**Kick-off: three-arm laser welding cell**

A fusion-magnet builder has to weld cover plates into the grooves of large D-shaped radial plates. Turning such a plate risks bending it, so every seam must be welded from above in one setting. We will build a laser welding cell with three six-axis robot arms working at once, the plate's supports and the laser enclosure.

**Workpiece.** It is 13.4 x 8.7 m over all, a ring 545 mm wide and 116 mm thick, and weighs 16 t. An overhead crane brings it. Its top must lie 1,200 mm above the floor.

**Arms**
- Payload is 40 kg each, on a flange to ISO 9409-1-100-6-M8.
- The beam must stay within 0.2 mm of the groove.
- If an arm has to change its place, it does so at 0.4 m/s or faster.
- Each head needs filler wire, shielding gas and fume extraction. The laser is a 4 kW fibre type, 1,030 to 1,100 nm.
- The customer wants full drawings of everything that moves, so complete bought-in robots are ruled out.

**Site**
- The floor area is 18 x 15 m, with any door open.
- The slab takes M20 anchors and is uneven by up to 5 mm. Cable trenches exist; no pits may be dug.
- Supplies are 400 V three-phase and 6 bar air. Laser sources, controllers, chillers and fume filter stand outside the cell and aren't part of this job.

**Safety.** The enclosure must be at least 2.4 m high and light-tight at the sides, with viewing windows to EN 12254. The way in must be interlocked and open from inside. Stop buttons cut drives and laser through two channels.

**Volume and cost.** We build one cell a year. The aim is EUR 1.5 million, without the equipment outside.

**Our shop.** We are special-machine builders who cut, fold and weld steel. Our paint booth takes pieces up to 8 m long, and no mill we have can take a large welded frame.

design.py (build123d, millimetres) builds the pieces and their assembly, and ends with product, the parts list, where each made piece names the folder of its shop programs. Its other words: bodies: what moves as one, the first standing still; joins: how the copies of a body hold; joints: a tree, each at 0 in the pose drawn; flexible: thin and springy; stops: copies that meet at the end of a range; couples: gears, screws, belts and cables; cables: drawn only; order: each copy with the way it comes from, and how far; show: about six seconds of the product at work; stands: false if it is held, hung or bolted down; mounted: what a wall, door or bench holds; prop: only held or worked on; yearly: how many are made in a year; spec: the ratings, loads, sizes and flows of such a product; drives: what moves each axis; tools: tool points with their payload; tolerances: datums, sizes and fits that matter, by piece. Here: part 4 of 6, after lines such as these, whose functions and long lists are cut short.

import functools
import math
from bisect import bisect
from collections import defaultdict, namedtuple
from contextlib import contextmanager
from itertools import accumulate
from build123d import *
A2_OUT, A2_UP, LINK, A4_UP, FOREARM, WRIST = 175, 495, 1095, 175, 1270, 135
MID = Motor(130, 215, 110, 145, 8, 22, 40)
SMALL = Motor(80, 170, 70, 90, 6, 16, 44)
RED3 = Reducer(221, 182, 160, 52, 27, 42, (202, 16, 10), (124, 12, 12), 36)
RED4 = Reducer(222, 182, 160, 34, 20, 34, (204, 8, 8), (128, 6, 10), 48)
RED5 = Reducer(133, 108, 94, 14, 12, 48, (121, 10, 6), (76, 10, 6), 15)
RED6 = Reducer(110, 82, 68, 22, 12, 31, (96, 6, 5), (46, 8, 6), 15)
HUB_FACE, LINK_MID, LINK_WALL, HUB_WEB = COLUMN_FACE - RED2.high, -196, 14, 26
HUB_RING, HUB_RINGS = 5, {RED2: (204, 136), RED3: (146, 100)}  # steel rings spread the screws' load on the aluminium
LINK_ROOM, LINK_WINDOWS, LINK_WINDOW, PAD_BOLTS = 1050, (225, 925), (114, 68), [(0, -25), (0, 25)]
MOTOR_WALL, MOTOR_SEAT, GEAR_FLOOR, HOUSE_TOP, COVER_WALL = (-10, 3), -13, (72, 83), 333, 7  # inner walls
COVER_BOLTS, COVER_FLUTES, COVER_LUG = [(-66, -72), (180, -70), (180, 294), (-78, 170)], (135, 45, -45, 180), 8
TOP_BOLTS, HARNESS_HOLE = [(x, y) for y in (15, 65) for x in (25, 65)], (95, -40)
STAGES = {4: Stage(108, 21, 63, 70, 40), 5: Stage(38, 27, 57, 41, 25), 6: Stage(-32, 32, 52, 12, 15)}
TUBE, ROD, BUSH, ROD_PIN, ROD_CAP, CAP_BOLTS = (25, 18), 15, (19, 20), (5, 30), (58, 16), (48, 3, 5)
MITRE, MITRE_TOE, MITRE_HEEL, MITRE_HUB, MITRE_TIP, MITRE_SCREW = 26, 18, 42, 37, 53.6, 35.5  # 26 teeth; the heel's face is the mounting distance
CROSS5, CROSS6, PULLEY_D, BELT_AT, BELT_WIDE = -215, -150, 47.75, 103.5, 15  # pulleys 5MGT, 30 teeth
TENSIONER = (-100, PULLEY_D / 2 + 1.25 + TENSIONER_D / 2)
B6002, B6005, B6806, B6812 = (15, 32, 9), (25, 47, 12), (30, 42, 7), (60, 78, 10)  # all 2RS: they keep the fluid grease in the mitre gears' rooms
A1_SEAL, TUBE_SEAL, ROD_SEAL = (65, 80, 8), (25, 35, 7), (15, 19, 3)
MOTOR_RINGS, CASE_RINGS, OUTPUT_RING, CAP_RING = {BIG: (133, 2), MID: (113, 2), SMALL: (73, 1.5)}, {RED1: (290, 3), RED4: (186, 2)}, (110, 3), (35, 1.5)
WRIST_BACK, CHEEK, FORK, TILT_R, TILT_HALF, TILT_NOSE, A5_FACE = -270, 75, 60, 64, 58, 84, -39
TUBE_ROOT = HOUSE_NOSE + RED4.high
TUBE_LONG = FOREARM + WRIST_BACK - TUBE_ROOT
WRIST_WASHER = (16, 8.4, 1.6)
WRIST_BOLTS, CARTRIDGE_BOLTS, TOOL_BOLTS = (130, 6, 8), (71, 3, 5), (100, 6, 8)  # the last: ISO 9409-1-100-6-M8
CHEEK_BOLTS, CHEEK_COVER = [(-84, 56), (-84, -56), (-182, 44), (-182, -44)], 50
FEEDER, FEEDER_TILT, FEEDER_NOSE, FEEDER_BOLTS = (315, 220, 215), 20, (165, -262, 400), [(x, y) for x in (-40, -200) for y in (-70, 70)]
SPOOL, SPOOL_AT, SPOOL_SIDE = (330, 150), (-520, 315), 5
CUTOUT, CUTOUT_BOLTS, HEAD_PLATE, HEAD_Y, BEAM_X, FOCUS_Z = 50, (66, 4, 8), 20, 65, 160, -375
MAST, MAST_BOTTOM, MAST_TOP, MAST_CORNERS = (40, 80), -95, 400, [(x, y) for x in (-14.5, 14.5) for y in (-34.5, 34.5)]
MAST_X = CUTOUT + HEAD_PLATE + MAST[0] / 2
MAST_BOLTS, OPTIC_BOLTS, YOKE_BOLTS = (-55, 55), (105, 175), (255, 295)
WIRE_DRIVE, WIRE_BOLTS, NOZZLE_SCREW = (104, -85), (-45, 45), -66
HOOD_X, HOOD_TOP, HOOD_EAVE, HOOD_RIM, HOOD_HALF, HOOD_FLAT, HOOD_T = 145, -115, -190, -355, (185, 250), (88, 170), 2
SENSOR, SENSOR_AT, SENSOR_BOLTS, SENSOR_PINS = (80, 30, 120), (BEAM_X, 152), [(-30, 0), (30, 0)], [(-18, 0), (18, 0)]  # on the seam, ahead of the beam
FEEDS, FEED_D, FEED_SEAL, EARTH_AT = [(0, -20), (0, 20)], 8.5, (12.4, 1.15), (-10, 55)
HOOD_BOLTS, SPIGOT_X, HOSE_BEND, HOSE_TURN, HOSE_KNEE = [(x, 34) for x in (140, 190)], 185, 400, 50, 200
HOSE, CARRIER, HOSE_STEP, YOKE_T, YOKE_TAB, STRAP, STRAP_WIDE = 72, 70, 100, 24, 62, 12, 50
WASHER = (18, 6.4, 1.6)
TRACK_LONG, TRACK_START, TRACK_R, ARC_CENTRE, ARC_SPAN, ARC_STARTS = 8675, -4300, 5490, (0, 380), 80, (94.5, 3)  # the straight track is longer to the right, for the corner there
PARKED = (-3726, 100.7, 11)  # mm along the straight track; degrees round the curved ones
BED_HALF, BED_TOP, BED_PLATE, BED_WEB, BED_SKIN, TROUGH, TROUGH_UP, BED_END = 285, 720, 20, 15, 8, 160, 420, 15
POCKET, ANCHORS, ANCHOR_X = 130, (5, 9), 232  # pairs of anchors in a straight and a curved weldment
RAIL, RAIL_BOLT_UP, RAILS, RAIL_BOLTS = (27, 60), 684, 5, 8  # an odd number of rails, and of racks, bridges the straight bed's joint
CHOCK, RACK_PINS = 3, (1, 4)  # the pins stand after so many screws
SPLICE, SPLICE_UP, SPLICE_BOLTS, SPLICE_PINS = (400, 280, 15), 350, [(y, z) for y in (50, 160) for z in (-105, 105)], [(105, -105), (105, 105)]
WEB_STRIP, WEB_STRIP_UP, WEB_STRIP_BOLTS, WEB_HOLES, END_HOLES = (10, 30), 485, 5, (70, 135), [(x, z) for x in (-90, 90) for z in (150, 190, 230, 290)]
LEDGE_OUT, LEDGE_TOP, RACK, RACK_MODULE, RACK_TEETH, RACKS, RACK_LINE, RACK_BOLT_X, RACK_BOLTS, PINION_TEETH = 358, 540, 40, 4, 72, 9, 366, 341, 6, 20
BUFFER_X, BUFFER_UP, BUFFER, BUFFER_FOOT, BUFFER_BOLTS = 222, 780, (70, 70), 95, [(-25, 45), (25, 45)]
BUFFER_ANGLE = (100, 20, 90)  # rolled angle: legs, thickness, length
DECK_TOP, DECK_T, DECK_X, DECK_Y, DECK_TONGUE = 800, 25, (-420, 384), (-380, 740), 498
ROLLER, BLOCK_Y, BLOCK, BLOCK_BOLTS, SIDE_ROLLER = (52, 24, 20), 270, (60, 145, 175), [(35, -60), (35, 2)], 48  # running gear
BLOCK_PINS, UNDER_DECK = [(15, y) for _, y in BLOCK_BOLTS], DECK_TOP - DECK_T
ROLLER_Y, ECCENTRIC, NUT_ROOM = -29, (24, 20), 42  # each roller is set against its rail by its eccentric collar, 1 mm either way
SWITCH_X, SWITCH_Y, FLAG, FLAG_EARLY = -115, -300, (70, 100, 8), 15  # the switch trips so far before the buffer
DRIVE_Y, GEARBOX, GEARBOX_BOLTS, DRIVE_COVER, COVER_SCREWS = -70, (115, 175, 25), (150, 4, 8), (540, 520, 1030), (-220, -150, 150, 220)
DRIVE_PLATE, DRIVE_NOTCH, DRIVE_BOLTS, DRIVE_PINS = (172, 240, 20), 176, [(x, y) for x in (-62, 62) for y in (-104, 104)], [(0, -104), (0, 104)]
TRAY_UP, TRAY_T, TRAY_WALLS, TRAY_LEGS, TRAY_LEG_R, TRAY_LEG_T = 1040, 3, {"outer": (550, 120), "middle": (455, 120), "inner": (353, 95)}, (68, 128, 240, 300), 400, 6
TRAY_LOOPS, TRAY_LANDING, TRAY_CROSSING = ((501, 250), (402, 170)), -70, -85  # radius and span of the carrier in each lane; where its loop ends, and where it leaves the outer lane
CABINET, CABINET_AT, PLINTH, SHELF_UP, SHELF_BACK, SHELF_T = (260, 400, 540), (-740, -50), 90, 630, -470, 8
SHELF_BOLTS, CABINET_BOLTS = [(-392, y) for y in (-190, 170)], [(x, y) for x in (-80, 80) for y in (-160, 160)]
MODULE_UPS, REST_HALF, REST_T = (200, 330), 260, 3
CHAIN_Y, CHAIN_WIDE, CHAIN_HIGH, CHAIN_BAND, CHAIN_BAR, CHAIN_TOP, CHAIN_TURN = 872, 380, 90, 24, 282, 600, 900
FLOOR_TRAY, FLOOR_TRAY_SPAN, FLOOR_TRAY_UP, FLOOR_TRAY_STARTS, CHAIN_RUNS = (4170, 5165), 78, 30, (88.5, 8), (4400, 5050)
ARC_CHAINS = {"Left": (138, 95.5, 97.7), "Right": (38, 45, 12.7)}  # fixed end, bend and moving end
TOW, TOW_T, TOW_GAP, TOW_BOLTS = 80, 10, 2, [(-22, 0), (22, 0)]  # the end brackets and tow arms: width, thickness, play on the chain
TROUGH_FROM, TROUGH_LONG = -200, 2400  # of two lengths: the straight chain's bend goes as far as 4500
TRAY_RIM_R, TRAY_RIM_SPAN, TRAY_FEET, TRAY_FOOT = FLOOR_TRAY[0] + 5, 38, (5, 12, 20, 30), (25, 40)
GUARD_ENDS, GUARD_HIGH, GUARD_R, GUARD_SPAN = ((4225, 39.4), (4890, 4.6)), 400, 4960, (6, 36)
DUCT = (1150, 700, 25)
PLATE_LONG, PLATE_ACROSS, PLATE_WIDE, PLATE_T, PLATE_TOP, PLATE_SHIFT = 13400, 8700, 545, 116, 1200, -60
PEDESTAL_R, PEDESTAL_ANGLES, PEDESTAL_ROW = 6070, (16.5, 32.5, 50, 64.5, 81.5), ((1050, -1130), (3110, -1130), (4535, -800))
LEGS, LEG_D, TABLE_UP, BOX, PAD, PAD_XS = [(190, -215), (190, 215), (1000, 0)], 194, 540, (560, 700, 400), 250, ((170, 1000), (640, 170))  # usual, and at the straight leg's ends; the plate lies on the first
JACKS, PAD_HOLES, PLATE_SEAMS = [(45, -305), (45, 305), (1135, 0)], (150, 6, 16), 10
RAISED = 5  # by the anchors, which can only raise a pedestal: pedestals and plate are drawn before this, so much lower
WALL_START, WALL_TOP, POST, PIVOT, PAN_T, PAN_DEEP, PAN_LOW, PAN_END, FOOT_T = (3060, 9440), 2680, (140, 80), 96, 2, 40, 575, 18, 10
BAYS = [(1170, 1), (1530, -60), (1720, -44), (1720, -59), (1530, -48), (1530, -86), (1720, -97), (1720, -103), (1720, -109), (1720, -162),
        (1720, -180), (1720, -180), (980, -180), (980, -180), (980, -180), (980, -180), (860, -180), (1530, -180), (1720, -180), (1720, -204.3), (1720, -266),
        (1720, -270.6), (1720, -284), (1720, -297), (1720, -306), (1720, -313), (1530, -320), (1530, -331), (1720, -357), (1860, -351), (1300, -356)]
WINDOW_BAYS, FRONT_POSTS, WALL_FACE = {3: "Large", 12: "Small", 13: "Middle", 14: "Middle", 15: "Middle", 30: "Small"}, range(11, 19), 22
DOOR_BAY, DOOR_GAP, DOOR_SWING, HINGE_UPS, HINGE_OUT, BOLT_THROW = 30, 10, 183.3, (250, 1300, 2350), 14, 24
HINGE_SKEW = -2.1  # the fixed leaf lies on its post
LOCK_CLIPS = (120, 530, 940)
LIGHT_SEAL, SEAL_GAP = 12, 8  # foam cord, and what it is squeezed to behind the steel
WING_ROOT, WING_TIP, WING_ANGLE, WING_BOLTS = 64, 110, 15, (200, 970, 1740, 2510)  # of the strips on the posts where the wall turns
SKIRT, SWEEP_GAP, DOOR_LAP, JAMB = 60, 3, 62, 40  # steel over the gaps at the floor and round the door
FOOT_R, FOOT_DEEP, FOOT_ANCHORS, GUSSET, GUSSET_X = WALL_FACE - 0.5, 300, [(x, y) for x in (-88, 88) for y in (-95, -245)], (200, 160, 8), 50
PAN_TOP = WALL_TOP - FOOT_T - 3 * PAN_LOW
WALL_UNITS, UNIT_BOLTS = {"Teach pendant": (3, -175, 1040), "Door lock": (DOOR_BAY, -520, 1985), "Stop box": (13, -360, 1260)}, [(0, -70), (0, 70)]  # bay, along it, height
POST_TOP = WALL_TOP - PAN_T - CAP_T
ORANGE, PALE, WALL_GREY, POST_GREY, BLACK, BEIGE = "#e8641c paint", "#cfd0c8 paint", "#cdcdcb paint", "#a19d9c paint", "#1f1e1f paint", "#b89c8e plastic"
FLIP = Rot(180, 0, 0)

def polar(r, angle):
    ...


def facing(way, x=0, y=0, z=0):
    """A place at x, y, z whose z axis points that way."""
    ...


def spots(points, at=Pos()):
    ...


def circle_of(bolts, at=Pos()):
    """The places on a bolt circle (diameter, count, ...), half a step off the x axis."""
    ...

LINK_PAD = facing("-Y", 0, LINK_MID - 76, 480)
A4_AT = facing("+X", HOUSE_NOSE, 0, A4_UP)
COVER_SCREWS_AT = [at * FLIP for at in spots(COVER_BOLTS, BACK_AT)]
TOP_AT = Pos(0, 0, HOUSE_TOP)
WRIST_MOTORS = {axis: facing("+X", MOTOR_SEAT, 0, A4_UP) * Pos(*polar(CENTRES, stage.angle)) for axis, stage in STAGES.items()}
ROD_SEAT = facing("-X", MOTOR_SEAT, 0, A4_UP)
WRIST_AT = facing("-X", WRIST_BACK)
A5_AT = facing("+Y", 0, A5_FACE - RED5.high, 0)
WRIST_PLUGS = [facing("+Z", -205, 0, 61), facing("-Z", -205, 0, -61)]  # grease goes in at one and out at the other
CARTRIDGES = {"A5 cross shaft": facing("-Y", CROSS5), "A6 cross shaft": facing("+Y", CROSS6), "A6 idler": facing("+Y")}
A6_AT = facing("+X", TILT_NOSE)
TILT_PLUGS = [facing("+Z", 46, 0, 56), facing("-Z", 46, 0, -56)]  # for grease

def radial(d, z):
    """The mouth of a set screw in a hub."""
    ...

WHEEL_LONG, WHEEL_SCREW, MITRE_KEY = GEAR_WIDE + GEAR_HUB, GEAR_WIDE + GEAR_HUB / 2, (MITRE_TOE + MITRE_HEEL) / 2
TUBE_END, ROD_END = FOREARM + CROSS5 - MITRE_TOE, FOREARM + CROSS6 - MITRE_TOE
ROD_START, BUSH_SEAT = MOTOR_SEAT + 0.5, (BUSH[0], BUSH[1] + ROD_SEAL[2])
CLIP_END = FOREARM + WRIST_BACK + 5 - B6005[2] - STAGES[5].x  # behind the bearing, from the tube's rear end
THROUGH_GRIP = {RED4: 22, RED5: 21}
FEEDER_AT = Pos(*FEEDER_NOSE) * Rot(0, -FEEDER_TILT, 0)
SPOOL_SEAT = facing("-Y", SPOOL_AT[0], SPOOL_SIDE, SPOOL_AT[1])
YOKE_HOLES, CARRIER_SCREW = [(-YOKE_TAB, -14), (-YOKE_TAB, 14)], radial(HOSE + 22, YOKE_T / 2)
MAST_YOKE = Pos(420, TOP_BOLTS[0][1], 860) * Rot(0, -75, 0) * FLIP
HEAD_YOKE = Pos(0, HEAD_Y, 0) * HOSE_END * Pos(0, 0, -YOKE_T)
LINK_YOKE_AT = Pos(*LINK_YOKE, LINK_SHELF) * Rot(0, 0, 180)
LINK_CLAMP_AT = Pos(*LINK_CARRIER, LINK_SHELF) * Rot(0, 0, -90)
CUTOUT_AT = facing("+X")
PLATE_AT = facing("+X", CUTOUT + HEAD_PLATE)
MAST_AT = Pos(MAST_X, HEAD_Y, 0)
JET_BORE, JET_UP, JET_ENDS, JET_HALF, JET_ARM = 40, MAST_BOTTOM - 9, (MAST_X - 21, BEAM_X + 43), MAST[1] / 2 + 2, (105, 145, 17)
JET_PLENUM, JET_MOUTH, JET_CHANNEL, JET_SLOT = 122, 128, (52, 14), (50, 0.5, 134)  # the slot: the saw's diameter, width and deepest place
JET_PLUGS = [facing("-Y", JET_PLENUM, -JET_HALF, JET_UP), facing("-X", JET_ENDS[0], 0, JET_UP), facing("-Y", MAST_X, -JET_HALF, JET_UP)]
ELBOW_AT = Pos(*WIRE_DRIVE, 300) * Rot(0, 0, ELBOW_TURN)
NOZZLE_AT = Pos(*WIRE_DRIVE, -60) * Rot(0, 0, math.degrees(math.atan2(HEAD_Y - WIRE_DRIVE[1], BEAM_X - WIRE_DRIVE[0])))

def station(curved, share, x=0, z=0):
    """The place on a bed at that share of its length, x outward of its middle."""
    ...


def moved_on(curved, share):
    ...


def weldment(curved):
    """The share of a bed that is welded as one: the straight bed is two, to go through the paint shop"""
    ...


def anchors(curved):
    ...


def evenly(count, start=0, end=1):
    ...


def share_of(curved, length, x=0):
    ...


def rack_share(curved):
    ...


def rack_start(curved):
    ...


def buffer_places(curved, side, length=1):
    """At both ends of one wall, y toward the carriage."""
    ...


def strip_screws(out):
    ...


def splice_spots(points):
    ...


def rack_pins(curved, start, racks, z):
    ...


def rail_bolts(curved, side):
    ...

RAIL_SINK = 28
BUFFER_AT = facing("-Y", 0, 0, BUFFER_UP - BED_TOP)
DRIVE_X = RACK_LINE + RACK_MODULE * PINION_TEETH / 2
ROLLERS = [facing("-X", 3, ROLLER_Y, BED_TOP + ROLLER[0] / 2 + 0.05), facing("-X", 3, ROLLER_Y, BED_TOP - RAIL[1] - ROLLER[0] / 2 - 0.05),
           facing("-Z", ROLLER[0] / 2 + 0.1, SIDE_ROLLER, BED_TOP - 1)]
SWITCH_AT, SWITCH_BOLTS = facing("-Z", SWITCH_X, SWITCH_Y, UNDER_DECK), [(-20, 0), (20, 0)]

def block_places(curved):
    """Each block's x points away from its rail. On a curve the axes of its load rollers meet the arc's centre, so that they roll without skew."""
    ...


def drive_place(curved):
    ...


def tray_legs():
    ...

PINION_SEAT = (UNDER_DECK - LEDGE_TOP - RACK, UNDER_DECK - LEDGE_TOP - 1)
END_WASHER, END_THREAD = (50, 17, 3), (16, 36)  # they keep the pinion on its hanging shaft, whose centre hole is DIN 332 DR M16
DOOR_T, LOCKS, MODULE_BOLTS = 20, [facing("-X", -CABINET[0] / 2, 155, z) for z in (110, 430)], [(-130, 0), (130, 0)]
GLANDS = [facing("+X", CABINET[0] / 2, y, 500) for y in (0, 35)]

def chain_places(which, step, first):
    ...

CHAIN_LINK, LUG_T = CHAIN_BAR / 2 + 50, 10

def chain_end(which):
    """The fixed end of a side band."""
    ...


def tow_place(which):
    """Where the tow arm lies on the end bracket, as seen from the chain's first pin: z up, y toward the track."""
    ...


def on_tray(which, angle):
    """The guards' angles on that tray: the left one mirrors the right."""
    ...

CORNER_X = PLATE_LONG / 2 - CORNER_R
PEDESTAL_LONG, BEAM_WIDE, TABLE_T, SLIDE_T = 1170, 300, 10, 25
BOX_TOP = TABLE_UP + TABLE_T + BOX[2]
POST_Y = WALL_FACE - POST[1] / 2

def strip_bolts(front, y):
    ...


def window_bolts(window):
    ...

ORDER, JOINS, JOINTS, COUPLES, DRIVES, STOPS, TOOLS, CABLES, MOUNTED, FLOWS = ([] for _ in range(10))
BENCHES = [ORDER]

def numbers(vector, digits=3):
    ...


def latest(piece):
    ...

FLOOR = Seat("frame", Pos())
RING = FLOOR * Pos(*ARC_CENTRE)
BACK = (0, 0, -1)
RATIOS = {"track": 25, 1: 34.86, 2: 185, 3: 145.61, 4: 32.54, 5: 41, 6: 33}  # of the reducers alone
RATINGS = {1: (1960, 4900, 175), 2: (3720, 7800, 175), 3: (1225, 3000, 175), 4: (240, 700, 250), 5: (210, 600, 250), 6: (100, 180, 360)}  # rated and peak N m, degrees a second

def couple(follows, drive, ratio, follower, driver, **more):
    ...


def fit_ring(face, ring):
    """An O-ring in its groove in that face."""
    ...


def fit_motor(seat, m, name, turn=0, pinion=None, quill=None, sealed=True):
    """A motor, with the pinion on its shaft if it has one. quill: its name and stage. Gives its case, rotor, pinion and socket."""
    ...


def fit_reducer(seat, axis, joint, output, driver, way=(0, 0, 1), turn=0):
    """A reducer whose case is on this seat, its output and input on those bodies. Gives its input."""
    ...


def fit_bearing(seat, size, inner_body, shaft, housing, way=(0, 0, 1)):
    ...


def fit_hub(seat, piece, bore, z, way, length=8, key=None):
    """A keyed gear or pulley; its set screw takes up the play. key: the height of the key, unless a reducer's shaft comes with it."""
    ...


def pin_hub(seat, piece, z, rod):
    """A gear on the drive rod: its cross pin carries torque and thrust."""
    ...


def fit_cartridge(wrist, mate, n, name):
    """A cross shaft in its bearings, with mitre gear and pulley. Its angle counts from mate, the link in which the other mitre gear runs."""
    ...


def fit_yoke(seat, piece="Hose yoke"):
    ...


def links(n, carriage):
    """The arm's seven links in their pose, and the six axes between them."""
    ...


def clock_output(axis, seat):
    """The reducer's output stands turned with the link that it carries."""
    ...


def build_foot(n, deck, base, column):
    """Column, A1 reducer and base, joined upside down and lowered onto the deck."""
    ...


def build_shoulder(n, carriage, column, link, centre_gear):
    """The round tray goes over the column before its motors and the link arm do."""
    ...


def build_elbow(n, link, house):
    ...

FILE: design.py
def build_wrist(n, house, wrist, tilt, head):
    """Forearm, shafts, wrist and its three motors. The shafts' keys point up, which turns a gap of each mitre gear to its mate."""
    line = house * facing("+X", 0, 0, A4_UP)
    names = {4: f"A4 sleeve {n}", 5: f"A5 tube {n}", 6: f"A6 rod {n}"}
    shafts = {axis: line.spindle(names[axis]) * Rot(0, 0, 90) for axis in STAGES}
    hubs = {axis: shafts[axis] * Pos(0, 0, stage.x) for axis, stage in STAGES.items()}
    wheels, root = {}, wrist * facing("+X", TUBE_ROOT - FOREARM)

    with line.aside(f"forearm {n}"):
        forearm = root.put("Forearm")
        with line.aside(f"A4 {n} reducer", BACK):
            sleeve = fit_reducer(house * A4_AT, 4, f"A4 {n}", wrist.body, names[4], turn=90)
            fit_ring(house * A4_AT * FLIP, CASE_RINGS[RED4])
            (shafts[4] * Pos(0, 0, TUBE_ROOT - 4 - TUBE_SEAL[2])).put("Tube seal", travel=30, press=sleeve)
            hubs[4].put("Sleeve bush", BACK, 40, press=sleeve)
        clock_output(4, root * Pos(0, 0, -RED4.high))
        root.screws(10, 40, circle_of(RED4.out_bolts, Pos(0, 0, -THROUGH_GRIP[RED4]) * FLIP))
        wheels[4] = fit_hub(hubs[4], "A4 wheel", STAGES[4].bore, WHEEL_SCREW, BACK)
        with line.aside(f"drive tube {n}", travel=1100):
            tube = hubs[5].put("Drive tube")
            (shafts[5] * Pos(0, 0, TUBE_END / 2)).put("Middle bush", travel=600, glue=tube)  # keeps the rod from whirling at 2000 rpm
            BENCHES[-1].append({"put": [(hubs[5] * Pos(0, 0, CLIP_END) * FLIP).add("Circlip 25")], "in_place": "opened"})
            for end in (hubs[5], shafts[5] * Pos(0, 0, TUBE_END) * FLIP):
                (end * Pos(0, 0, ROD_SEAL[2])).put("Tube bush", BACK, 40, press=tube)
                end.put("Rod seal", BACK, 20, press=tube)
        fit_bearing(root * Pos(0, 0, TUBE_LONG + 5 - B6005[2]), 6005, names[5], None, forearm)
        (shafts[5] * Pos(0, 0, FOREARM + WRIST_BACK + 5)).put("Tube spacer", travel=60)
        (hubs[5] * Pos(0, 0, WHEEL_LONG)).put("Thrust washer", BACK, 60)
        wheels[5] = fit_hub(hubs[5], "A5 wheel", TUBE[0], WHEEL_SCREW, BACK, key=WHEEL_LONG / 2)
        tube_gear = fit_hub(shafts[5] * Pos(0, 0, FOREARM + CROSS5) * FLIP, "Tube mitre gear", TUBE[0], MITRE_SCREW, BACK, 6, MITRE_KEY)
        rod = (shafts[6] * Pos(0, 0, ROD_START)).put("Drive rod", travel=1200)
        (hubs[6] * Pos(0, 0, WHEEL_LONG)).put("Rod washer", BACK, 80)
        wheels[6] = pin_hub(hubs[6], "A6 wheel", WHEEL_SCREW, rod)
        rod_gear = pin_hub(shafts[6] * Pos(0, 0, FOREARM + CROSS6) * FLIP, "Rod mitre gear", MITRE_SCREW, rod)
    house.screws(8, 35, circle_of(RED4.case_bolts, A4_AT * Pos(0, 0, RED4.flange)))
    (hubs[6] * FLIP).put("Rod spacer", travel=60)
    fit_bearing(line * Pos(0, 0, MOTOR_SEAT), 6002, names[6], None, latest("Elbow housing"), BACK)
    cap = house * ROD_SEAT
    cap.on(names[6]).put("Wide washer", travel=20)
    cap.on(names[6]).screws(6, 12, [Pos(0, 0, WASHER[2])])
    with cap.aside(f"rod cap {n}", travel=40):
        cap.put("Rod cap")
        fit_ring(cap * FLIP, CAP_RING)
    cap.screws(5, 25, circle_of(CAP_BOLTS, Pos(0, 0, ROD_CAP[1])))

    with wrist.aside(f"wrist {n}", (1, 0, 0)):
        wrist.put("Wrist housing")
        wrist.screws(8, 8, [at * Pos(0, 0, -7) for at in WRIST_PLUGS], "Set screw", clear=12)
        with wrist.aside(f"tilt {n}", (1, 0, 0)):
            housing = tilt.put("Tilt housing")
            tilt.screws(8, 8, [at * Pos(0, 0, -1) for at in TILT_PLUGS], "Set screw")
            ring = fit_bearing(tilt * facing("+Y", 0, TILT_HALF - B6812[2]), 6812, wrist.body, None, housing)
            seat = tilt * A6_AT
            eccentric = seat.spindle(f"A6 input {n}")
            with seat.aside(f"A6 drive {n}"):
                fit_reducer(seat, 6, f"A6 {n}", head.body, eccentric.body, turn=90)
                clock_output(6, head * facing("+X", TILT_NOSE - WRIST))
                last_gear = fit_hub(eccentric * Pos(0, 0, -TILT_NOSE) * Rot(0, 0, 90), "Mitre gear", ROD, MITRE_SCREW, BACK)
            seat.screws(5, 20, circle_of(RED6.case_bolts, Pos(0, 0, RED6.flange)))
        seat = wrist * A5_AT
        crank = (wrist * facing("-Y")).spindle(f"A5 input {n}")
        fit_reducer(seat, 5, f"A5 {n}", tilt.body, crank.body, BACK)
        clock_output(5, tilt * A5_AT)
        seat.screws(6, 25, circle_of(RED5.case_bolts, FLIP))
        tilt.screws(6, 30, circle_of(RED5.out_bolts, facing("-Y", 0, A5_FACE - THROUGH_GRIP[RED5])))
        crank_pulley = fit_hub(crank * Pos(0, 0, BELT_AT), "Pulley", ROD, BELT_WIDE / 2, (0, 0, 1))
    for at in circle_of(WRIST_BOLTS, WRIST_AT * Pos(0, 0, 17)):
        (wrist * at).put("Washer M8", travel=4)
        wrist.screws(8, 35, [at * Pos(0, 0, WRIST_WASHER[2])], side=(0, at.position.Y, at.position.Z))
    cross5, cross6, idler = (fit_cartridge(wrist, mate, n, name) for mate, name in zip((wrist, wrist, tilt), CARTRIDGES))
    JOINS.append([ring, idler[0], "press"])
    belts = {}
    for axis, way in ((5, "-Y"), (6, "+Y")):
        cheek = wrist * facing(way)
        belts[axis] = (cheek * Pos(0, 0, BELT_AT)).add(f"A{axis} belt")
        BENCHES[-1].append({"put": [belts[axis]], "in_place": "wound"})  # endless: it goes on together with its pulleys
        (cheek * Pos(*TENSIONER, CHEEK)).put("Belt tensioner", travel=70)
        (cheek * Pos(0, 0, CHEEK)).put("Wrist cover", travel=100)
        cheek.screws(5, 30, spots(CHEEK_BOLTS, Pos(0, 0, CHEEK + 22)))
    # A4 also turns the shafts of A5 and A6, and A5 that of A6; the controller adds these turns, which the couples leave out
    couple(crank.body.replace("input", "cross shaft"), crank.body, None, cross5[2], crank_pulley, belt=belts[5])
    couple(names[5], f"A5 cross shaft {n}", 1, tube_gear, cross5[1])
    couple(f"A6 idler {n}", eccentric.body, -1, idler[1], last_gear)
    couple(f"A6 cross shaft {n}", f"A6 idler {n}", None, cross6[2], idler[2], belt=belts[6])
    couple(names[6], f"A6 cross shaft {n}", 1, rod_gear, cross6[1])

    motors = {}
    for axis, stage in STAGES.items():
        rolled = (90 - stage.angle - 180 / stage.wheel) * stage.wheel / stage.pinion  # from where a tooth stands in the wheel's gap
        motors[axis] = fit_motor(house * WRIST_MOTORS[axis], SMALL, f"A{axis} {n}", stage.angle + 180 - rolled, f"A{axis} pinion", (f"A{axis} quill", stage) if axis < 6 else None)
        couple(f"A{axis} {n} rotor", names[axis], -stage.wheel / stage.pinion, motors[axis][2], wheels[axis])
    house.put("Rear cover", (-1, 0, 0))
    house.screws(6, 20, [at * Pos(0, 0, COVER_LUG) for at in COVER_SCREWS_AT])
    return motors

def build_head(n, head):
    face = head * CUTOUT_AT
    flange = face.put("Tool flange")
    face.screws(6, 20, circle_of(RED6.out_bolts, Pos(0, 0, -11)))
    (face * Pos(TOOL_BOLTS[0] / 2, 0, -8)).put("Dowel 8x16", press=flange)
    TOOLS.append({"on": flange, "at": numbers(head.at.position), "payload_kg": 40})
    face.put("Collision cutout")
    face.screws(8, 25, circle_of(TOOL_BOLTS, Pos(0, 0, 14)))
    (head * PLATE_AT).put("Head plate")
    (head * PLATE_AT * Pos(*EARTH_AT)).put("Earth stud", travel=20)
    head.screws(8, 25, circle_of(CUTOUT_BOLTS, PLATE_AT * Pos(0, 0, -9)))
    middle, back, front = head * Pos(0, HEAD_Y), MAST_X - MAST[0] / 2, MAST_X + MAST[0] / 2
    (head * MAST_AT).put("Head mast", (1, 0, 0))
    middle.screws(8, 55, [facing("+X", front, 0, z) for z in MAST_BOLTS])
    for at in spots(FEEDS, MAST_AT * Pos(0, 0, MAST_TOP)):
        (head * at).put("Air fitting", travel=30)
    head.put("Head strap", (0, 1, 0))
    middle.screws(8, 50, [facing("+X", front, 0, z) for z in YOKE_BOLTS])
    middle.put("Welding optics", (1, 0, 0))
    middle.screws(8, 55, [facing("-X", back, 0, z) for z in OPTIC_BOLTS])
    seat = head * Pos(*WIRE_DRIVE)
    seat.put("Wire drive", (1, 0, 0))
    (head * ELBOW_AT).put("Wire drive elbow", travel=40)
    head.screws(8, 30, [facing("-X", CUTOUT, WIRE_DRIVE[1], z) for z in WIRE_BOLTS])
    with middle.aside(f"cross jet {n}", BACK):
        jet, sensor = middle.put("Cross jet"), middle * Pos(*SENSOR_AT, MAST_BOTTOM)
        for at in spots(SENSOR_PINS, FLIP):
            (sensor * at).put("Dowel 5x30", travel=40, press=jet)
        (middle * Pos(*SENSOR_AT, HOOD_TOP)).put("Seam sensor", BACK)
        sensor.screws(6, 30, spots(SENSOR_BOLTS))
        middle.bring([(middle * at).add("Feed seal") for at in spots(FEEDS, Pos(MAST_X, 0, MAST_BOTTOM - FEED_SEAL[1] / 2))], travel=20)
        middle.screws(8, 8, JET_PLUGS, "Set screw")
    middle.screws(5, 25, spots(MAST_CORNERS, facing("-Z", MAST_X, 0, HOOD_TOP + 6)))
    FLOWS.append({"of": "air", "bar": 6, "in": middle.point(MAST_X, FEEDS[0][1], MAST_TOP - 20)[1], "out": middle.point(JET_PLENUM, 0, JET_UP)[1], "bore": 6})
    hood = middle * Pos(HOOD_X, 0)
    with hood.aside(f"hood {n}", BACK, 140):
        halves = [hood.put("Hood left"), hood.put("Hood right", weld=latest("Hood left"))]
        for turn in (0, 180):
            (hood * Rot(0, 0, turn)).put("Hood end", (0, 1, 0), weld=halves[turn > 0])
    middle.screws(6, 12, [facing("-Z", x, side * y, HOOD_TOP - HOOD_T) for x, y in HOOD_BOLTS for side in (-1, 1)])
    (head * NOZZLE_AT).put("Wire nozzle", BACK, 320)
    seat.screws(6, 8, [radial(10 + 16, NOZZLE_SCREW)], "Set screw", clear=30)
    fit_yoke(head * HEAD_YOKE)
    for side, half in zip((1, -1), halves):
        seat = middle * Pos(0, side * HOSE_STEP)
        spigot = (seat * Pos(SPIGOT_X, 0, HOOD_TOP)).put("Hose spigot", travel=80, weld=half)
        clip, hose = (seat * Pos(SPIGOT_X, 0, HOOD_TOP + 42)).put("Hose clip", travel=60), seat.add("Head hose")
        BENCHES[-1].append({"put": [hose], "in_place": "threaded"})
        JOINS.extend([[hose, spigot, "press"], [clip, hose, "clamp"]])


def build_dress(n, link, house):
    """Feeder, straps and yokes."""
    with house.aside(f"feeder {n}"):
        bracket = house.put("Feeder bracket")
        seat = house * FEEDER_AT
        seat.put("Feeder shelf", (0, -1, 0), weld=bracket)
        seat.put("Wire feeder")
        (seat * SPOOL_SEAT * Pos(0, 0, SPOOL[1] / 2)).put("Spool case")
        seat.screws(8, 25, spots(FEEDER_BOLTS, Pos(0, 0, -STRAP) * FLIP))
    house.screws(8, 25, spots(TOP_BOLTS[2:], TOP_AT * Pos(0, 0, STRAP)))
    house.put("Hose mast")
    house.screws(8, 35, spots(TOP_BOLTS[:2], TOP_AT * Pos(0, 0, 2 * STRAP)))
    fit_yoke(house * MAST_YOKE)
    link.put("Link strap", (0, -1, 0))
    link.screws(8, 25, spots(PAD_BOLTS, LINK_PAD * Pos(0, 0, STRAP)))
    fit_yoke(link * LINK_YOKE_AT)
    clamp = link * LINK_CLAMP_AT
    fit_yoke(clamp, "Carrier clamp")
    clamp.put("Link carrier", travel=330)
    clamp.screws(4.8, 13, [CARRIER_SCREW])


def sided(bed, curved, piece, side, length=1):
    """Seat and name of a piece on one side of a bed; a straight bed's two sides are alike."""
    if curved:
        return bed, f"{'Outer' if side > 0 else 'Inner'} {piece}"
    return (bed if side > 0 else bed * Pos(0, length * TRACK_LONG) * Rot(0, 0, 180)), f"Straight {piece}"


def build_weldment(name, bed, curved, ends):
    """A welded box on its anchors, closed at those of its ends."""
    kind, length = "Curved" if curved else "Straight", weldment(curved)

    def weld(piece, side, others):
        seat, piece = sided(bed, curved, piece, side, length)
        return seat.put(piece, travel=800, weld=others)

    with bed.aside(name, travel=900):
        sole = bed.put(kind + " sole")
        between = [station(curved, length * k / ANCHORS[curved]) for k in range(1, ANCHORS[curved])]
        ribs = [(bed * at * facing("-Y", 0, BED_SKIN / 2)).put("Bulkhead", travel=500, weld=sole) for at in between]
        floor = bed.put(kind + " trough floor", weld=ribs)
        webs = [weld("web", side, [sole, floor]) for side in (1, -1)]
        caps = [weld("cap", side, [web, weld("trough wall", side, floor)]) for side, web in zip((1, -1), webs)]
        (bed * Pos(0, -ends[0] * rack_start(curved) * TRACK_LONG)).put(kind + " ledge", weld=webs[0])
        for end in ends:
            (bed * station(curved, end * length) * Rot(0, 0, 180 * end) * facing("-Y")).put("Bed end", weld=webs)
            stop = abs(end * length - travel_limits(curved)[end] / (ARC_SPAN if curved else TRACK_LONG))
            flag = station(curved, stop + share_of(curved, SWITCH_Y + (2 * end - 1) * (FLAG[1] / 2 - FLAG_EARLY), SWITCH_X), -TROUGH, BED_TOP - 10 - FLAG[2])
            (bed * flag).put("Switch flag", weld=caps[1])
    MOUNTED.append(sole)
    for s in anchors(curved):
        for side in (-1, 1):
            seat = bed * station(curved, s, side * ANCHOR_X)
            ORDER.append({"put": [seat.add("Levelling anchor")], "path": [[0, 0, 62], [200 * v for v in seat.way(side, 0, 0)]]})


def track(n):
    """Whether it is curved, its kind, and its start and length in millimetres or degrees."""
    return (True, "Curved", ARC_STARTS[n - 2], ARC_SPAN) if n > 1 else (False, "Straight", TRACK_START, TRACK_LONG)


def build_bed(n):
    """The weldments with rails, racks and buffers. Gives the racks and buffers."""
    curved, kind, origin, _ = track(n)
    bed = RING * Rot(0, 0, origin) if curved else FLOOR * Pos(origin, 0) * Rot(0, 0, -90)
    for k, ends in enumerate([(0, 1)] if curved else [(0,), (1,)]):
        build_weldment(f"bed {n}.{k + 1}", bed * Pos(0, k * TRACK_LONG / 2), curved, ends)
    if curved:
        for k in range(RAILS):
            (bed * moved_on(curved, k / RAILS)).put("Web strip")
        bed.screws(8, 25, strip_screws(WEB_STRIP[0]))
    else:
        for plate in (bed * facing(way, x, TRACK_LONG / 2, SPLICE_UP) for way, x in (("+X", BED_HALF), ("-X", -BED_HALF))):
            plate.put("Splice plate")
            for at in splice_spots(SPLICE_PINS):
                (plate * at * FLIP).put("Dowel 12x30", BACK, 40, press=latest("Splice plate"))
            plate.screws(16, 30, splice_spots(SPLICE_BOLTS))
    racks = [(bed * moved_on(curved, rack_start(curved) + k * rack_share(curved))).put(kind + " rack") for k in range(RACKS)]
    bed.screws(10, 55, [station(curved, s, RACK_BOLT_X, LEDGE_TOP + RACK) for s in evenly(RACKS * RACK_BOLTS, rack_start(curved), 1 - rack_start(curved))])
    pins = [(bed * at).add("Dowel 8x60") for at in rack_pins(curved, rack_start(curved), RACKS, LEDGE_TOP - BED_PLATE)]
    bed.bring(pins, travel=70)
    JOINS.extend([pin, racks[k // len(RACK_PINS)], "press"] for k, pin in enumerate(pins))
    buffers = []
    for side in (-1, 1):
        seat, name = sided(bed, curved, "rail", side)
        for length in (seat * moved_on(curved, s) for s in evenly(RAILS)):
            length.put(name)
            length.screws(12, 45, [at * Pos(0, 0, 1.12 * 12 - RAIL_SINK / 2) for at in rail_bolts(curved, side if curved else 1)], "Countersunk screw")
        ORDER.append({"put": [seat.add(name.replace("rail", "chock"))], "in_place": "poured"})
        for at in buffer_places(curved, side):
            heel = bed * at * Pos(0, BUFFER_FOOT) * Rot(0, 0, 180)
            heel.put("Buffer bracket")
            bed.screws(12, 40, spots(BUFFER_BOLTS, at * Pos(0, 0, BUFFER_ANGLE[1])))
            buffers.append((heel * BUFFER_AT).put("Buffer", travel=30))
    return racks, buffers[:2]


def travel_limits(curved):
    """How near the carriage's middle comes to each end of its bed before the deck meets the inner buffer: mm, or degrees."""
    tip = BUFFER_FOOT + BUFFER[1]
    if not curved:
        return [tip + abs(y) for y in DECK_Y]
    r = TRACK_R - BUFFER_X - BUFFER[0] / 2 + 8
    return [math.degrees(math.atan(tip / r) + math.asin((abs(y) + 0.05) / math.hypot(r, tip))) for y in DECK_Y]


def build_carriage(n, racks, buffers):
    """A track's carriage and drive. Gives the carriage, its deck and its motor's socket."""
    name, parked = f"track {n}", PARKED[n - 1]
    curved, kind, start, length = track(n)
    near, far = travel_limits(curved)
    ends = [round(start + near - parked, 3), round(start + length - far - parked, 3)]
    if curved:
        carriage = RING.hinge(name, f"carriage {n}", range=ends) * Rot(0, 0, parked) * Pos(TRACK_R, 0)
    else:
        JOINTS.append({"name": name, "type": "slide", "on": "frame", "moves": f"carriage {n}", "at": [parked, 0, BED_TOP], "axis": [1, 0, 0], "range": ends})
        carriage = FLOOR.on(f"carriage {n}") * Pos(parked, 0) * Rot(0, 0, -90)
    for k, at in enumerate(block_places(curved), 1):
        with (carriage * at).aside(f"roller block {n}.{k}", (1, 0, 0), 100):
            (carriage * at).put("Roller block")
            for pin in spots(BLOCK_PINS, at * Pos(0, 0, UNDER_DECK - 8)):
                (carriage * pin).put("Dowel 8x16", travel=30, press=latest("Roller block"))
            for roller in ROLLERS:
                (carriage * at * roller).put("Cam follower", travel=130)
                (carriage * at * roller * Pos(0, 0, -ECCENTRIC[1]) * FLIP).put("Roller nut", travel=60)
    with carriage.aside(f"deck {n}"):
        deck = carriage.put(kind + " deck")
        sides = [(carriage * facing("+X", x)).put("Rest side", (0, 1, 0), weld=deck) for x in (-REST_HALF - REST_T, REST_HALF)]
        carriage.put("Rest floor", travel=600, weld=sides)
        (carriage * SWITCH_AT).put("Limit switch", travel=80)
        carriage.screws(6, 20, spots(SWITCH_BOLTS, SWITCH_AT * Pos(0, 0, 8)))
    STOPS.extend({"joint": name, "at": end, "between": [deck, buffer]} for end, buffer in zip(ends, buffers))
    carriage.screws(12, 45, [at for place in block_places(curved) for at in spots(BLOCK_BOLTS, Pos(0, 0, DECK_TOP) * place)])

    # The pinion's tooth on -x stands in the rack's first gap, and rolls on from there.
    along = ((parked - start) / length + share_of(curved, DRIVE_Y, DRIVE_X) - rack_start(curved)) / rack_share(curved)
    seat = carriage * drive_place(curved)
    output = seat.spindle(name + " pinion") * Rot(0, 0, -(along * RACK_TEETH - 0.5) * 360 / PINION_TEETH % 360)
    with seat.aside(name + " drive", (1, 0, 0), 220):
        plate = (seat * FLIP).put("Drive plate")
        parts = [seat.add("Track gearbox case"), seat.on(name + " rotor").add("Track gearbox input"), output.add("Track gearbox output")]
        seat.bring(parts, BACK)
        pinion = output.put(kind + " pinion", travel=60, press=parts[2])
        (output * Pos(0, 0, PINION_SEAT[1])).put("End washer", travel=20)
        output.screws(END_THREAD[0], 30, [Pos(0, 0, PINION_SEAT[1] + END_WASHER[2])])
        seat.screws(8, 35, circle_of(GEARBOX_BOLTS, Pos(0, 0, 10 - GEARBOX[2]) * FLIP * Rot(0, 0, 45)))
        case, rotor, _, socket_at = fit_motor(seat * Pos(0, 0, -GEARBOX[2]), MID, name, sealed=False)
    seat.screws(12, 45, spots(DRIVE_BOLTS, FLIP * Pos(0, 0, DECK_T)))
    for at in spots(DRIVE_PINS, FLIP * Pos(0, 0, -15)):
        (seat * at).put("Dowel 12x30", travel=60, press=plate)
    (carriage * Pos(0, DRIVE_Y)).put("Drive cover", travel=600)
    carriage.screws(6, 12, [facing("+X", DECK_TONGUE + 2, DRIVE_Y + y, DECK_TOP - DECK_T / 2) for y in COVER_SCREWS])
    radius, arm = RACK_MODULE * PINION_TEETH / 2, (TRACK_R + RACK_LINE) / 1000
    couple(name + " pinion", name, -1000 * arm / radius if curved else -math.degrees(1 / radius), pinion, racks[int(along)], unit=True)
    couple(name + " rotor", name + " pinion", RATIOS["track"], parts[1], parts[2], unit=True)
    lever, speed = (arm, round(math.degrees(500 / TRACK_R), 1)) if curved else (1, 500)
    DRIVES.append({"joint": name, "by": [case, rotor], "rated": round(4000 * lever), "peak": round(10000 * lever), "speed": speed, "brake": True})
    return carriage, deck, socket_at


def build_tray(n, carriage):
    with carriage.aside(f"round tray {n}", travel=900):
        floor = (carriage * Pos(0, 0, TRAY_UP)).put("Tray floor")
        for wall in TRAY_WALLS:
            (carriage * Pos(0, 0, TRAY_UP + TRAY_T) * Rot(0, 0, 180)).put(f"Tray {wall} wall", weld=floor)
        for at in tray_legs():
            (carriage * at).put("Tray leg", BACK, weld=floor)
    carriage.screws(8, 20, [at * Pos(0, 0, TRAY_LEG_T) for at in tray_legs()])
    for lane, start in (("Outer", TRAY_CROSSING), ("Inner", TRAY_LANDING)):
        (carriage * Pos(0, 0, TRAY_UP + TRAY_T) * Rot(0, 0, start)).put(lane + " tray carrier", rests=floor)  # drawn at rest; A1 rolls its loop along the inner lane


def build_cabinet(n, carriage):
    seat = carriage * Pos(*CABINET_AT, SHELF_UP + PLINTH)
    tow = moving_end(n) * tow_place(CHAIN_OF[n])
    with carriage.aside(f"shelf {n}", (-1, 0, 0.5)):
        shelf = carriage.put("Cabinet shelf")
        (seat * FLIP).put("Plinth", BACK, weld=shelf)
        tow.put("Tow arm" if n > 1 else "Tow plate", BACK, weld=shelf)
    tow.screws(8, 20, spots(TOW_BOLTS, Pos(0, 0, TOW_T)), side=(1, 0, 0))
    carriage.screws(12, 30, spots(SHELF_BOLTS, Pos(0, 0, DECK_TOP + SHELF_T)))
    seat.put("Cabinet")
    seat.screws(6, 8, spots(CABINET_BOLTS, Pos(0, 0, 2)), side=(-1, 0, 0))
    for piece, z in zip(("Valve terminal", "Field module"), MODULE_UPS):
        wall = seat * facing("-X", CABINET[0] / 2 - 12, 0, z)
        wall.put(piece)
        wall.screws(6, 16, spots(MODULE_BOLTS, Pos(0, 0, 8)), clear=CABINET[0])
    for at in GLANDS:
        (seat * at).put("Gland", travel=30)
    seat.put("Cabinet door", (-1, 0, 0))  # drawn shut and held by its locks, without its hinges
    for at in LOCKS:
        (seat * at).put("Cabinet lock", travel=30)


def build_robot(n, carriage, deck, track_socket):
    base, column, link, house, wrist, tilt, head = chain = links(n, carriage)
    centre_gear = build_foot(n, deck, base, column)
    build_cabinet(n, carriage)
    motors = build_shoulder(n, carriage, column, link, centre_gear)
    with house.aside(f"upper arm {n}", (0, 1, 0)):
        motors |= build_elbow(n, link, house) | build_wrist(n, house, wrist, tilt, head)
        build_head(n, head)
    hub = link * facing("-Y", 0, HUB_FACE - HUB_WEB, LINK)
    hub.put("A3 hub ring", travel=130)
    hub.screws(12, 50, circle_of(RED3.out_bolts, Pos(0, 0, HUB_RING)), clear=130)
    for axis, (rated, peak, speed) in RATINGS.items():
        DRIVES.append({"joint": f"A{axis} {n}", "by": list(motors[axis][:2]), "rated": rated, "peak": peak, "speed": speed, "brake": True, **({"with": f"A4 {n}"} if axis > 4 else {})})
    build_dress(n, link, house)
    lay_cables(n, carriage, chain, {axis: motor[3] for axis, motor in motors.items()}, track_socket)


CHAIN_SEATS = {"Straight": FLOOR * facing("-Y", 0, CHAIN_Y + CHAIN_WIDE / 2), "Left": RING * Pos(0, 0, FLOOR_TRAY_UP), "Right": RING * Pos(0, 0, FLOOR_TRAY_UP)}


def lug_seats(which):
    """At the fixed end of each band that lies on the tray."""
    return [CHAIN_SEATS[which] * Pos(0, 0, z) * chain_end(which) for z in (0, CHAIN_WIDE - CHAIN_BAND)[:1 + (which == "Straight")]]


def moving_end(n):
    """The first pin of a carriage's chain."""
    return CHAIN_SEATS[CHAIN_OF[n]].on(f"carriage {n}") * chain_places(CHAIN_OF[n], CHAIN_BAR, 0)[0]


def build_services():
    """Floor trays, guards, duct covers and energy chains."""
    # Each carriage tows its chain by the end bracket; the links are drawn on the frame, as they lie with the carriages parked
    with FLOOR.aside("chain trough"):
        MOUNTED.append((FLOOR * Pos(TROUGH_FROM, CHAIN_Y)).put("Chain trough"))
        for lug in lug_seats("Straight"):
            lug.put("Chain lug", weld=MOUNTED[-1])
    MOUNTED.append((FLOOR * Pos(TROUGH_FROM + TROUGH_LONG, CHAIN_Y)).put("Chain trough"))
    for start, which in zip(FLOOR_TRAY_STARTS, ARC_CHAINS):
        seat, turned_to = RING * Rot(0, 0, start), functools.partial(on_tray, which)
        with seat.aside(f"{which} floor tray"):
            tray = (seat * Pos(0, 0, FLOOR_TRAY_UP - TRAY_T)).put(f"{which} floor tray")
            rim = (seat * Rot(0, 0, (FLOOR_TRAY_SPAN - TRAY_RIM_SPAN) * (which == "Right"))).put("Floor tray inner rim", BACK, weld=tray)
            MOUNTED.extend([rim, seat.put("Floor tray outer rim", BACK, weld=tray)])
            for angle in TRAY_FEET:
                (seat * Rot(0, 0, turned_to(GUARD_ENDS[0][1] + angle)) * Pos(TRAY_RIM_R - TRAY_T - 0.05, 0) * Rot(0, 0, 90)).put("Tray foot", (0, 1, 0), weld=rim)
            a, b = (Vector(*polar(r, turned_to(angle))) for r, angle in GUARD_ENDS)
            (seat * Plane(a, b - a, (b - a).cross(Vector(0, 0, 1))).location * Pos(0, 0, -TRAY_T * (which == "Left"))).put("Chain guard", (0, 1, 0), weld=tray)
            (seat * Pos(0, 0, FLOOR_TRAY_UP) * Rot(0, 0, min(map(turned_to, GUARD_SPAN)))).put("Curved guard", weld=tray)
            lug_seats(which)[0].put("Chain lug", weld=tray)
    ducts = [Pos(3550, 2490) * Rot(0, 0, 220) * Pos(k * (DUCT[0] + 2), -450) for k in (0, 1)] + [Pos(-3880, 1450)]
    MOUNTED.extend((FLOOR * at * Pos(0, 0, DUCT[2]) * FLIP).put("Duct cover", BACK) for at in ducts)
    for n, (which, seat) in enumerate(CHAIN_SEATS.items(), 1):
        bands = [(seat * Pos(0, 0, z)).add(f"{which} chain band") for z in (0, CHAIN_WIDE - CHAIN_BAND)] + [moving_end(n).add(f"{which} chain bracket")]
        FLOOR.bring(bands + [(seat * at).add(f"{which} chain bar") for at in chain_places(which, CHAIN_BAR, CHAIN_BAR / 4)], travel=700)
        for lug in lug_seats(which):
            lug.screws(8, 30, [Pos(0, 0, LUG_T)])
    fill_chains()


def build_pedestals():
    seats = [RING * Rot(0, 0, 90 + side * (90 - a)) * Pos(PEDESTAL_R, 0) for a in PEDESTAL_ANGLES for side in (-1, 1)]
    seats += [RING * Pos(side * CORNER_X, 0) * Rot(0, 0, 90 - side * 104) * Pos(PEDESTAL_R - CORNER_X, 0) for side in (-1, 1)]
    seats += [FLOOR * Pos(side * x, y) * Rot(0, 0, -90) for x, y in PEDESTAL_ROW for side in (-1, 1)]
    pads = []
    for k, seat in enumerate(seats, 1):
        with seat.aside(f"pedestal {k}", travel=1300):
            sole = seat.put("Pedestal sole")
            legs = [(seat * Pos(x, y, BED_PLATE)).put("Pedestal leg", weld=sole) for x, y in LEGS]
            table = (seat * Pos(0, 0, TABLE_UP)).put("Pedestal plate", weld=legs)
            upper = seat * Pos(0, 0, TABLE_UP + TABLE_T)
            webs = [(upper * facing("-Y", 0, y)).put("Pedestal web", (0, 1, 0), weld=table) for y in (TABLE_T - BEAM_WIDE / 2, BEAM_WIDE / 2)]
            top = (seat * Pos(0, 0, BOX_TOP)).put("Pedestal top", weld=webs)
            upper.put("Pedestal box", (-1, 0, 0), 600, weld=table)
            slide = (seat * Pos(0, 0, BOX_TOP + BED_PLATE)).put("Pedestal slide", weld=top)
            pads += [(seat * Pos(x, 0, BOX_TOP + BED_PLATE + SLIDE_T)).put("Pedestal pad", weld=slide) for x in PAD_XS[k > len(seats) - 2]][:1]
        for (x, y), way in zip(JACKS, ((0, -1, 0), (0, 1, 0), (1, 0, 0))):
            ORDER.append({"put": [(seat * Pos(x, y)).add("Levelling anchor")], "path": [[0, 0, 40], [200 * v for v in seat.way(*way)]]})
        MOUNTED.append(sole)
    (RING * Pos(0, PLATE_SHIFT, PLATE_TOP - RAISED)).put("Radial plate", rests=pads)  # a crane lowers it last, with the arms turned inward


def build_post(k, seat):
    """Gives its foot and its tube."""
    with seat.aside(f"post {k + 1}"):
        foot = seat.put("Post foot")
        post = (seat * Pos(0, POST_Y)).put("Front post" if k in FRONT_POSTS else "Post", weld=foot)
        for x in (-GUSSET_X, GUSSET_X):
            (seat * facing("+X", x, WALL_FACE - POST[1], FOOT_T)).put("Post gusset", (0, 1, 0), weld=[foot, post])
        (seat * Pos(0, 0, POST_TOP)).put("Post cap", weld=post)
        if k == DOOR_BAY:
            (seat * facing("-Y", POST[0] / 2, WALL_FACE - PAN_DEEP + 0.65, WALL_UNITS["Door lock"][2] + 30)).put("Door keeper", weld=post)
        if k == 0:
            (seat * facing("-Y", -POST[0] / 2 - JAMB, WALL_FACE - PAN_DEEP - 2 * PAN_T)).put("Door jamb", weld=post)
    MOUNTED.append(foot)
    return foot, post


def cover_post(k, seat, bend, post):
    """Foam cords and a steel strip shut the slots beside a post. bend: the angle between its two bays."""
    name, wings = ("Post strip", ()) if k in FRONT_POSTS else {0: ("Hinge post strip", (1,)), DOOR_BAY: ("Lock post strip", (-1,))}.get(k, ("Corner strip", (-1, 1)))
    x = (POST[0] / 2 + PIVOT - PAN_END) / 2
    for side in sorted({-1, 1} - {*wings}):
        seal = (seat * Pos(side * x, (PIVOT - x) * math.tan(math.radians(bend / 4)), FOOT_T)).add("Light seal")
        ORDER.append({"put": [seal], "in_place": "threaded"})
        JOINS.append([seal, post, "glue"])
    if wings:
        face, root = Vector(*polar(1, 90 - bend / 2)), Vector(WING_ROOT, WALL_FACE) + Vector(*polar(SEAL_GAP / 2, WING_ANGLE - 90))
        along = Vector(*polar(1, WING_ANGLE))
        x, y, _ = root + along * ((WALL_FACE + SEAL_GAP / 2 - (root - Vector(PIVOT, 0)).dot(face)) / along.dot(face))
        with seat.aside(f"strip {k + 1}", (0, 1, 0)):
            strip = (seat * Pos(0, WALL_FACE)).put(name)
            for side in wings:
                (seat * Pos(side * x, y, FOOT_T)).put("Light seal", (0, -1, 0), 60, glue=strip)
    else:
        (seat * facing("-Y", 0, WALL_FACE + PAN_T)).put(name, BACK)
    seat.screws(4, 8, strip_bolts(k in FRONT_POSTS, WALL_FACE + PAN_T))


def build_bay(k, seat, pitch):
    """Four pans welded into a panel, with its skirt and window. Gives its third pan, and the seats of the units on it."""
    window, gap, low = WINDOW_BAYS.get(k), DOOR_GAP * (k == DOOR_BAY), (f"Low pan {pitch}", PAN_LOW)
    stack = [low, low, (f"{window} window pan {pitch}", PAN_TOP - 2 * gap), low] if window else [low, low, low, (f"High pan {pitch}", PAN_TOP)]
    z, pans, units = FOOT_T + gap, [], {}
    with seat.aside(f"bay {k + 1}", (0, 1, 0)):
        for piece, high in stack:
            pans.append((seat * facing("-Y", 0, WALL_FACE, z + high / 2)).put(piece, weld=pans[-1:]))
            for unit, (bay, x, up) in WALL_UNITS.items():
                if bay == k and z < up < z + high:
                    pad = seat * (facing("+Y", x, WALL_FACE, up) if unit == "Stop box" else facing("-Y", x, WALL_FACE - PAN_T, up))
                    pad.put("Wall pad", weld=pans[-1])
                    units[unit] = pad * Pos(0, 0, FOOT_T)
            z += high
        face, end = seat * facing("-Y", 0, WALL_FACE), pitch / 2 - PIVOT + PAN_END
        if gap:
            (face * Pos(-end - JAMB, 0)).put("Lock lap", BACK, weld=pans)
            (face * Pos(end - DOOR_LAP, 0)).put("Hinge lap", BACK, weld=pans)
        (face * Pos(0, SWEEP_GAP * bool(gap))).put(f"Skirt {pitch}", BACK, weld=pans[0])
        if window:
            pane = seat * facing("-Y", 0, WALL_FACE - PAN_T, FOOT_T + 2 * PAN_LOW + PAN_TOP / 2)
            pane.put(window + " window")
            pane.screws(4.8, 13, spots(window_bolts(window), Pos(0, 0, 5)))
    return pans[2], units


def build_wall():
    headings = [heading for _, heading in BAYS]
    pairs = list(zip([headings[-1] + 360] + headings, headings + [headings[0] - 360]))
    turns = [(a + b) / 2 for a, b in pairs]
    here, seats, bays, pans, units = Vector(*WALL_START), [], [], [], {}
    for k, (pitch, heading) in enumerate(BAYS):
        seats.append(FLOOR * Pos(here) * Rot(0, 0, turns[k]))
        here += Vector(*polar(PIVOT, turns[k]))
        bays.append(FLOOR * Pos(here) * Rot(0, 0, heading) * Pos(pitch / 2 - PIVOT, 0))
        here += Vector(*polar(pitch - 2 * PIVOT, heading)) + Vector(*polar(PIVOT, turns[k + 1]))
    feet, posts = zip(*(build_post(k, seat) for k, seat in enumerate(seats)))
    bays[DOOR_BAY].put("Door sill", weld=feet[DOOR_BAY])
    for k, (seat, (pitch, _)) in enumerate(zip(bays, BAYS)):
        pan, pads = build_bay(k, seat.on("door") if k == DOOR_BAY else seat, pitch)
        pans.append(pan)
        units |= pads
        if k != DOOR_BAY:
            ends = [(PIVOT - pitch / 2, 0), (pitch / 2 - PIVOT, 0)]
            for x, y in ends:
                seat.screws(6, 12, [Pos(x, y, FOOT_T + PAN_T)], side=(-x, -abs(x), 0))
            seat.screws(4.8, 13, spots(ends, Pos(0, 0, WALL_TOP)))

    # The door opens outward, and folds back over the next bay.
    pin = bays[DOOR_BAY] * Pos(BAYS[DOOR_BAY][0] / 2 - PIVOT + PAN_END + 4, WALL_FACE + HINGE_OUT)
    leaf = pin.hinge("door", "door", BACK, range=[0, DOOR_SWING], after={"door bolt": BOLT_THROW})
    for up in HINGE_UPS:
        halves = [(pin * Pos(0, 0, up) * Rot(0, 0, HINGE_SKEW)).add("Hinge pin"), (leaf * Pos(0, 0, up)).add("Hinge eye")]
        pin.bring(halves, (0, 1, 0), 60)
        JOINS.extend([[halves[0], posts[0], "weld"], [halves[1], latest("Hinge lap"), "weld"]])
    for k, (before, after) in enumerate(pairs[:-1]):
        cover_post(k, seats[k], before - after, posts[k])
    for unit, seat in units.items():
        copies = [seat.add(unit)]
        if unit == "Door lock":
            copies.append(seat.on("door bolt").add("Door bolt"))
            JOINTS.append({"name": "door bolt", "type": "slide", "on": "door", "moves": "door bolt", "at": numbers(seat.at.position), "axis": seat.way(1, 0, 0),
                           "range": [0, BOLT_THROW], "holds_by": copies})
            STOPS.extend({"joint": "door bolt", "at": at, "between": copies} for at in (0, BOLT_THROW))
        seat.bring(copies)
        seat.screws(6, 16, spots(UNIT_BOLTS, Pos(0, 0, 8)), clear=120)
    for x in LOCK_CLIPS:
        (units["Door lock"] * Pos(x, -40, -FOOT_T)).put("Cable clip", travel=40, glue=pans[DOOR_BAY])
    STOPS.extend({"joint": "door", "at": at, "between": pair} for at, pair in ((0, [pans[DOOR_BAY], "Door keeper-1"]), (DOOR_SWING, ["Lock lap-1", "Corner strip-1"])))
    lay_wall_cables(units)


# ======================================================================== Cables and hoses
MEDIA = 44  # the sleeve that holds fibre, water and gas
FUME_LANES, MEDIA_LANE, LEAD_LANES = (240, 318), 168, (126, 102, 82, 62, 42)  # across an energy chain
CHAIN_OF, HOSE_SIDE = {1: "Straight", 2: "Left", 3: "Right"}, {1: 1, 2: 1, 3: -1}
# On the curved tracks all that rides with the carriage rises between bed and guard, and turns inward only above the guards' top edge
OVER_GUARD = FLOOR_TRAY_UP + GUARD_HIGH + 80
LEAD_RISE = [(-485, CABINET_AT[1], OVER_GUARD - 110, 0, 0, 1), (-600, CABINET_AT[1], OVER_GUARD, -1, 0, 0)]
UNDER_SHELF = {1: [(-860, -70, 505, 1, -0.3, -0.15)], 2: [(-480, -115, 175, -0.2, 1, 1), *LEAD_RISE], 3: [(-480, 15, 175, -0.2, -1, 1), *LEAD_RISE]}
POWER, SIGNAL, EARTH, RUBBER = "#e07820 plastic", "#6a6c70 plastic", "#5aa83c plastic", "black rubber"


def cable(d, finish, *stretches):
    CABLES.append({"d": d, "finish": finish, "through": [point for stretch in stretches for point in stretch]})


def via(seat, *points):
    return [seat.point(*p) for p in points]


def beside(way, seat, *offset):
    """The same way moved to one side, as seen at its start from that seat; the offset turns with the way."""
    shift, last, moved = Vector(seat.way(*offset)) * Vector(*offset).length, Vector(way[0][2]), []
    for body, at, heading in way:
        ahead = Vector(heading)
        shift, last = shift - (last + ahead) * (shift.dot(ahead) / (1 + last.dot(ahead))), ahead
        moved.append([body, numbers(Vector(at) + shift), heading])
    return moved


def chain_frames(which):
    """From where the hoses leave the chain to its fixed end."""
    return [CHAIN_SEATS[which] * at for at in chain_places(which, CHAIN_BAR / 2, CHAIN_BAR * (1.25 if which == "Straight" else 0))]


def fill_chains():
    # Hoses and cables go on from the fixed ends through trenches under the duct covers, which are left out
    for which in CHAIN_SEATS:
        frames = chain_frames(which)
        for lane, d, finish in zip((*FUME_LANES, MEDIA_LANE, *LEAD_LANES), (HOSE, HOSE, MEDIA, 22, 14, 14, 14, 14), (BEIGE, BEIGE, BEIGE, *[RUBBER] * 5)):
            cable(d, finish, [frame.point(0, 0, lane, 1, 0, 0) for frame in frames])
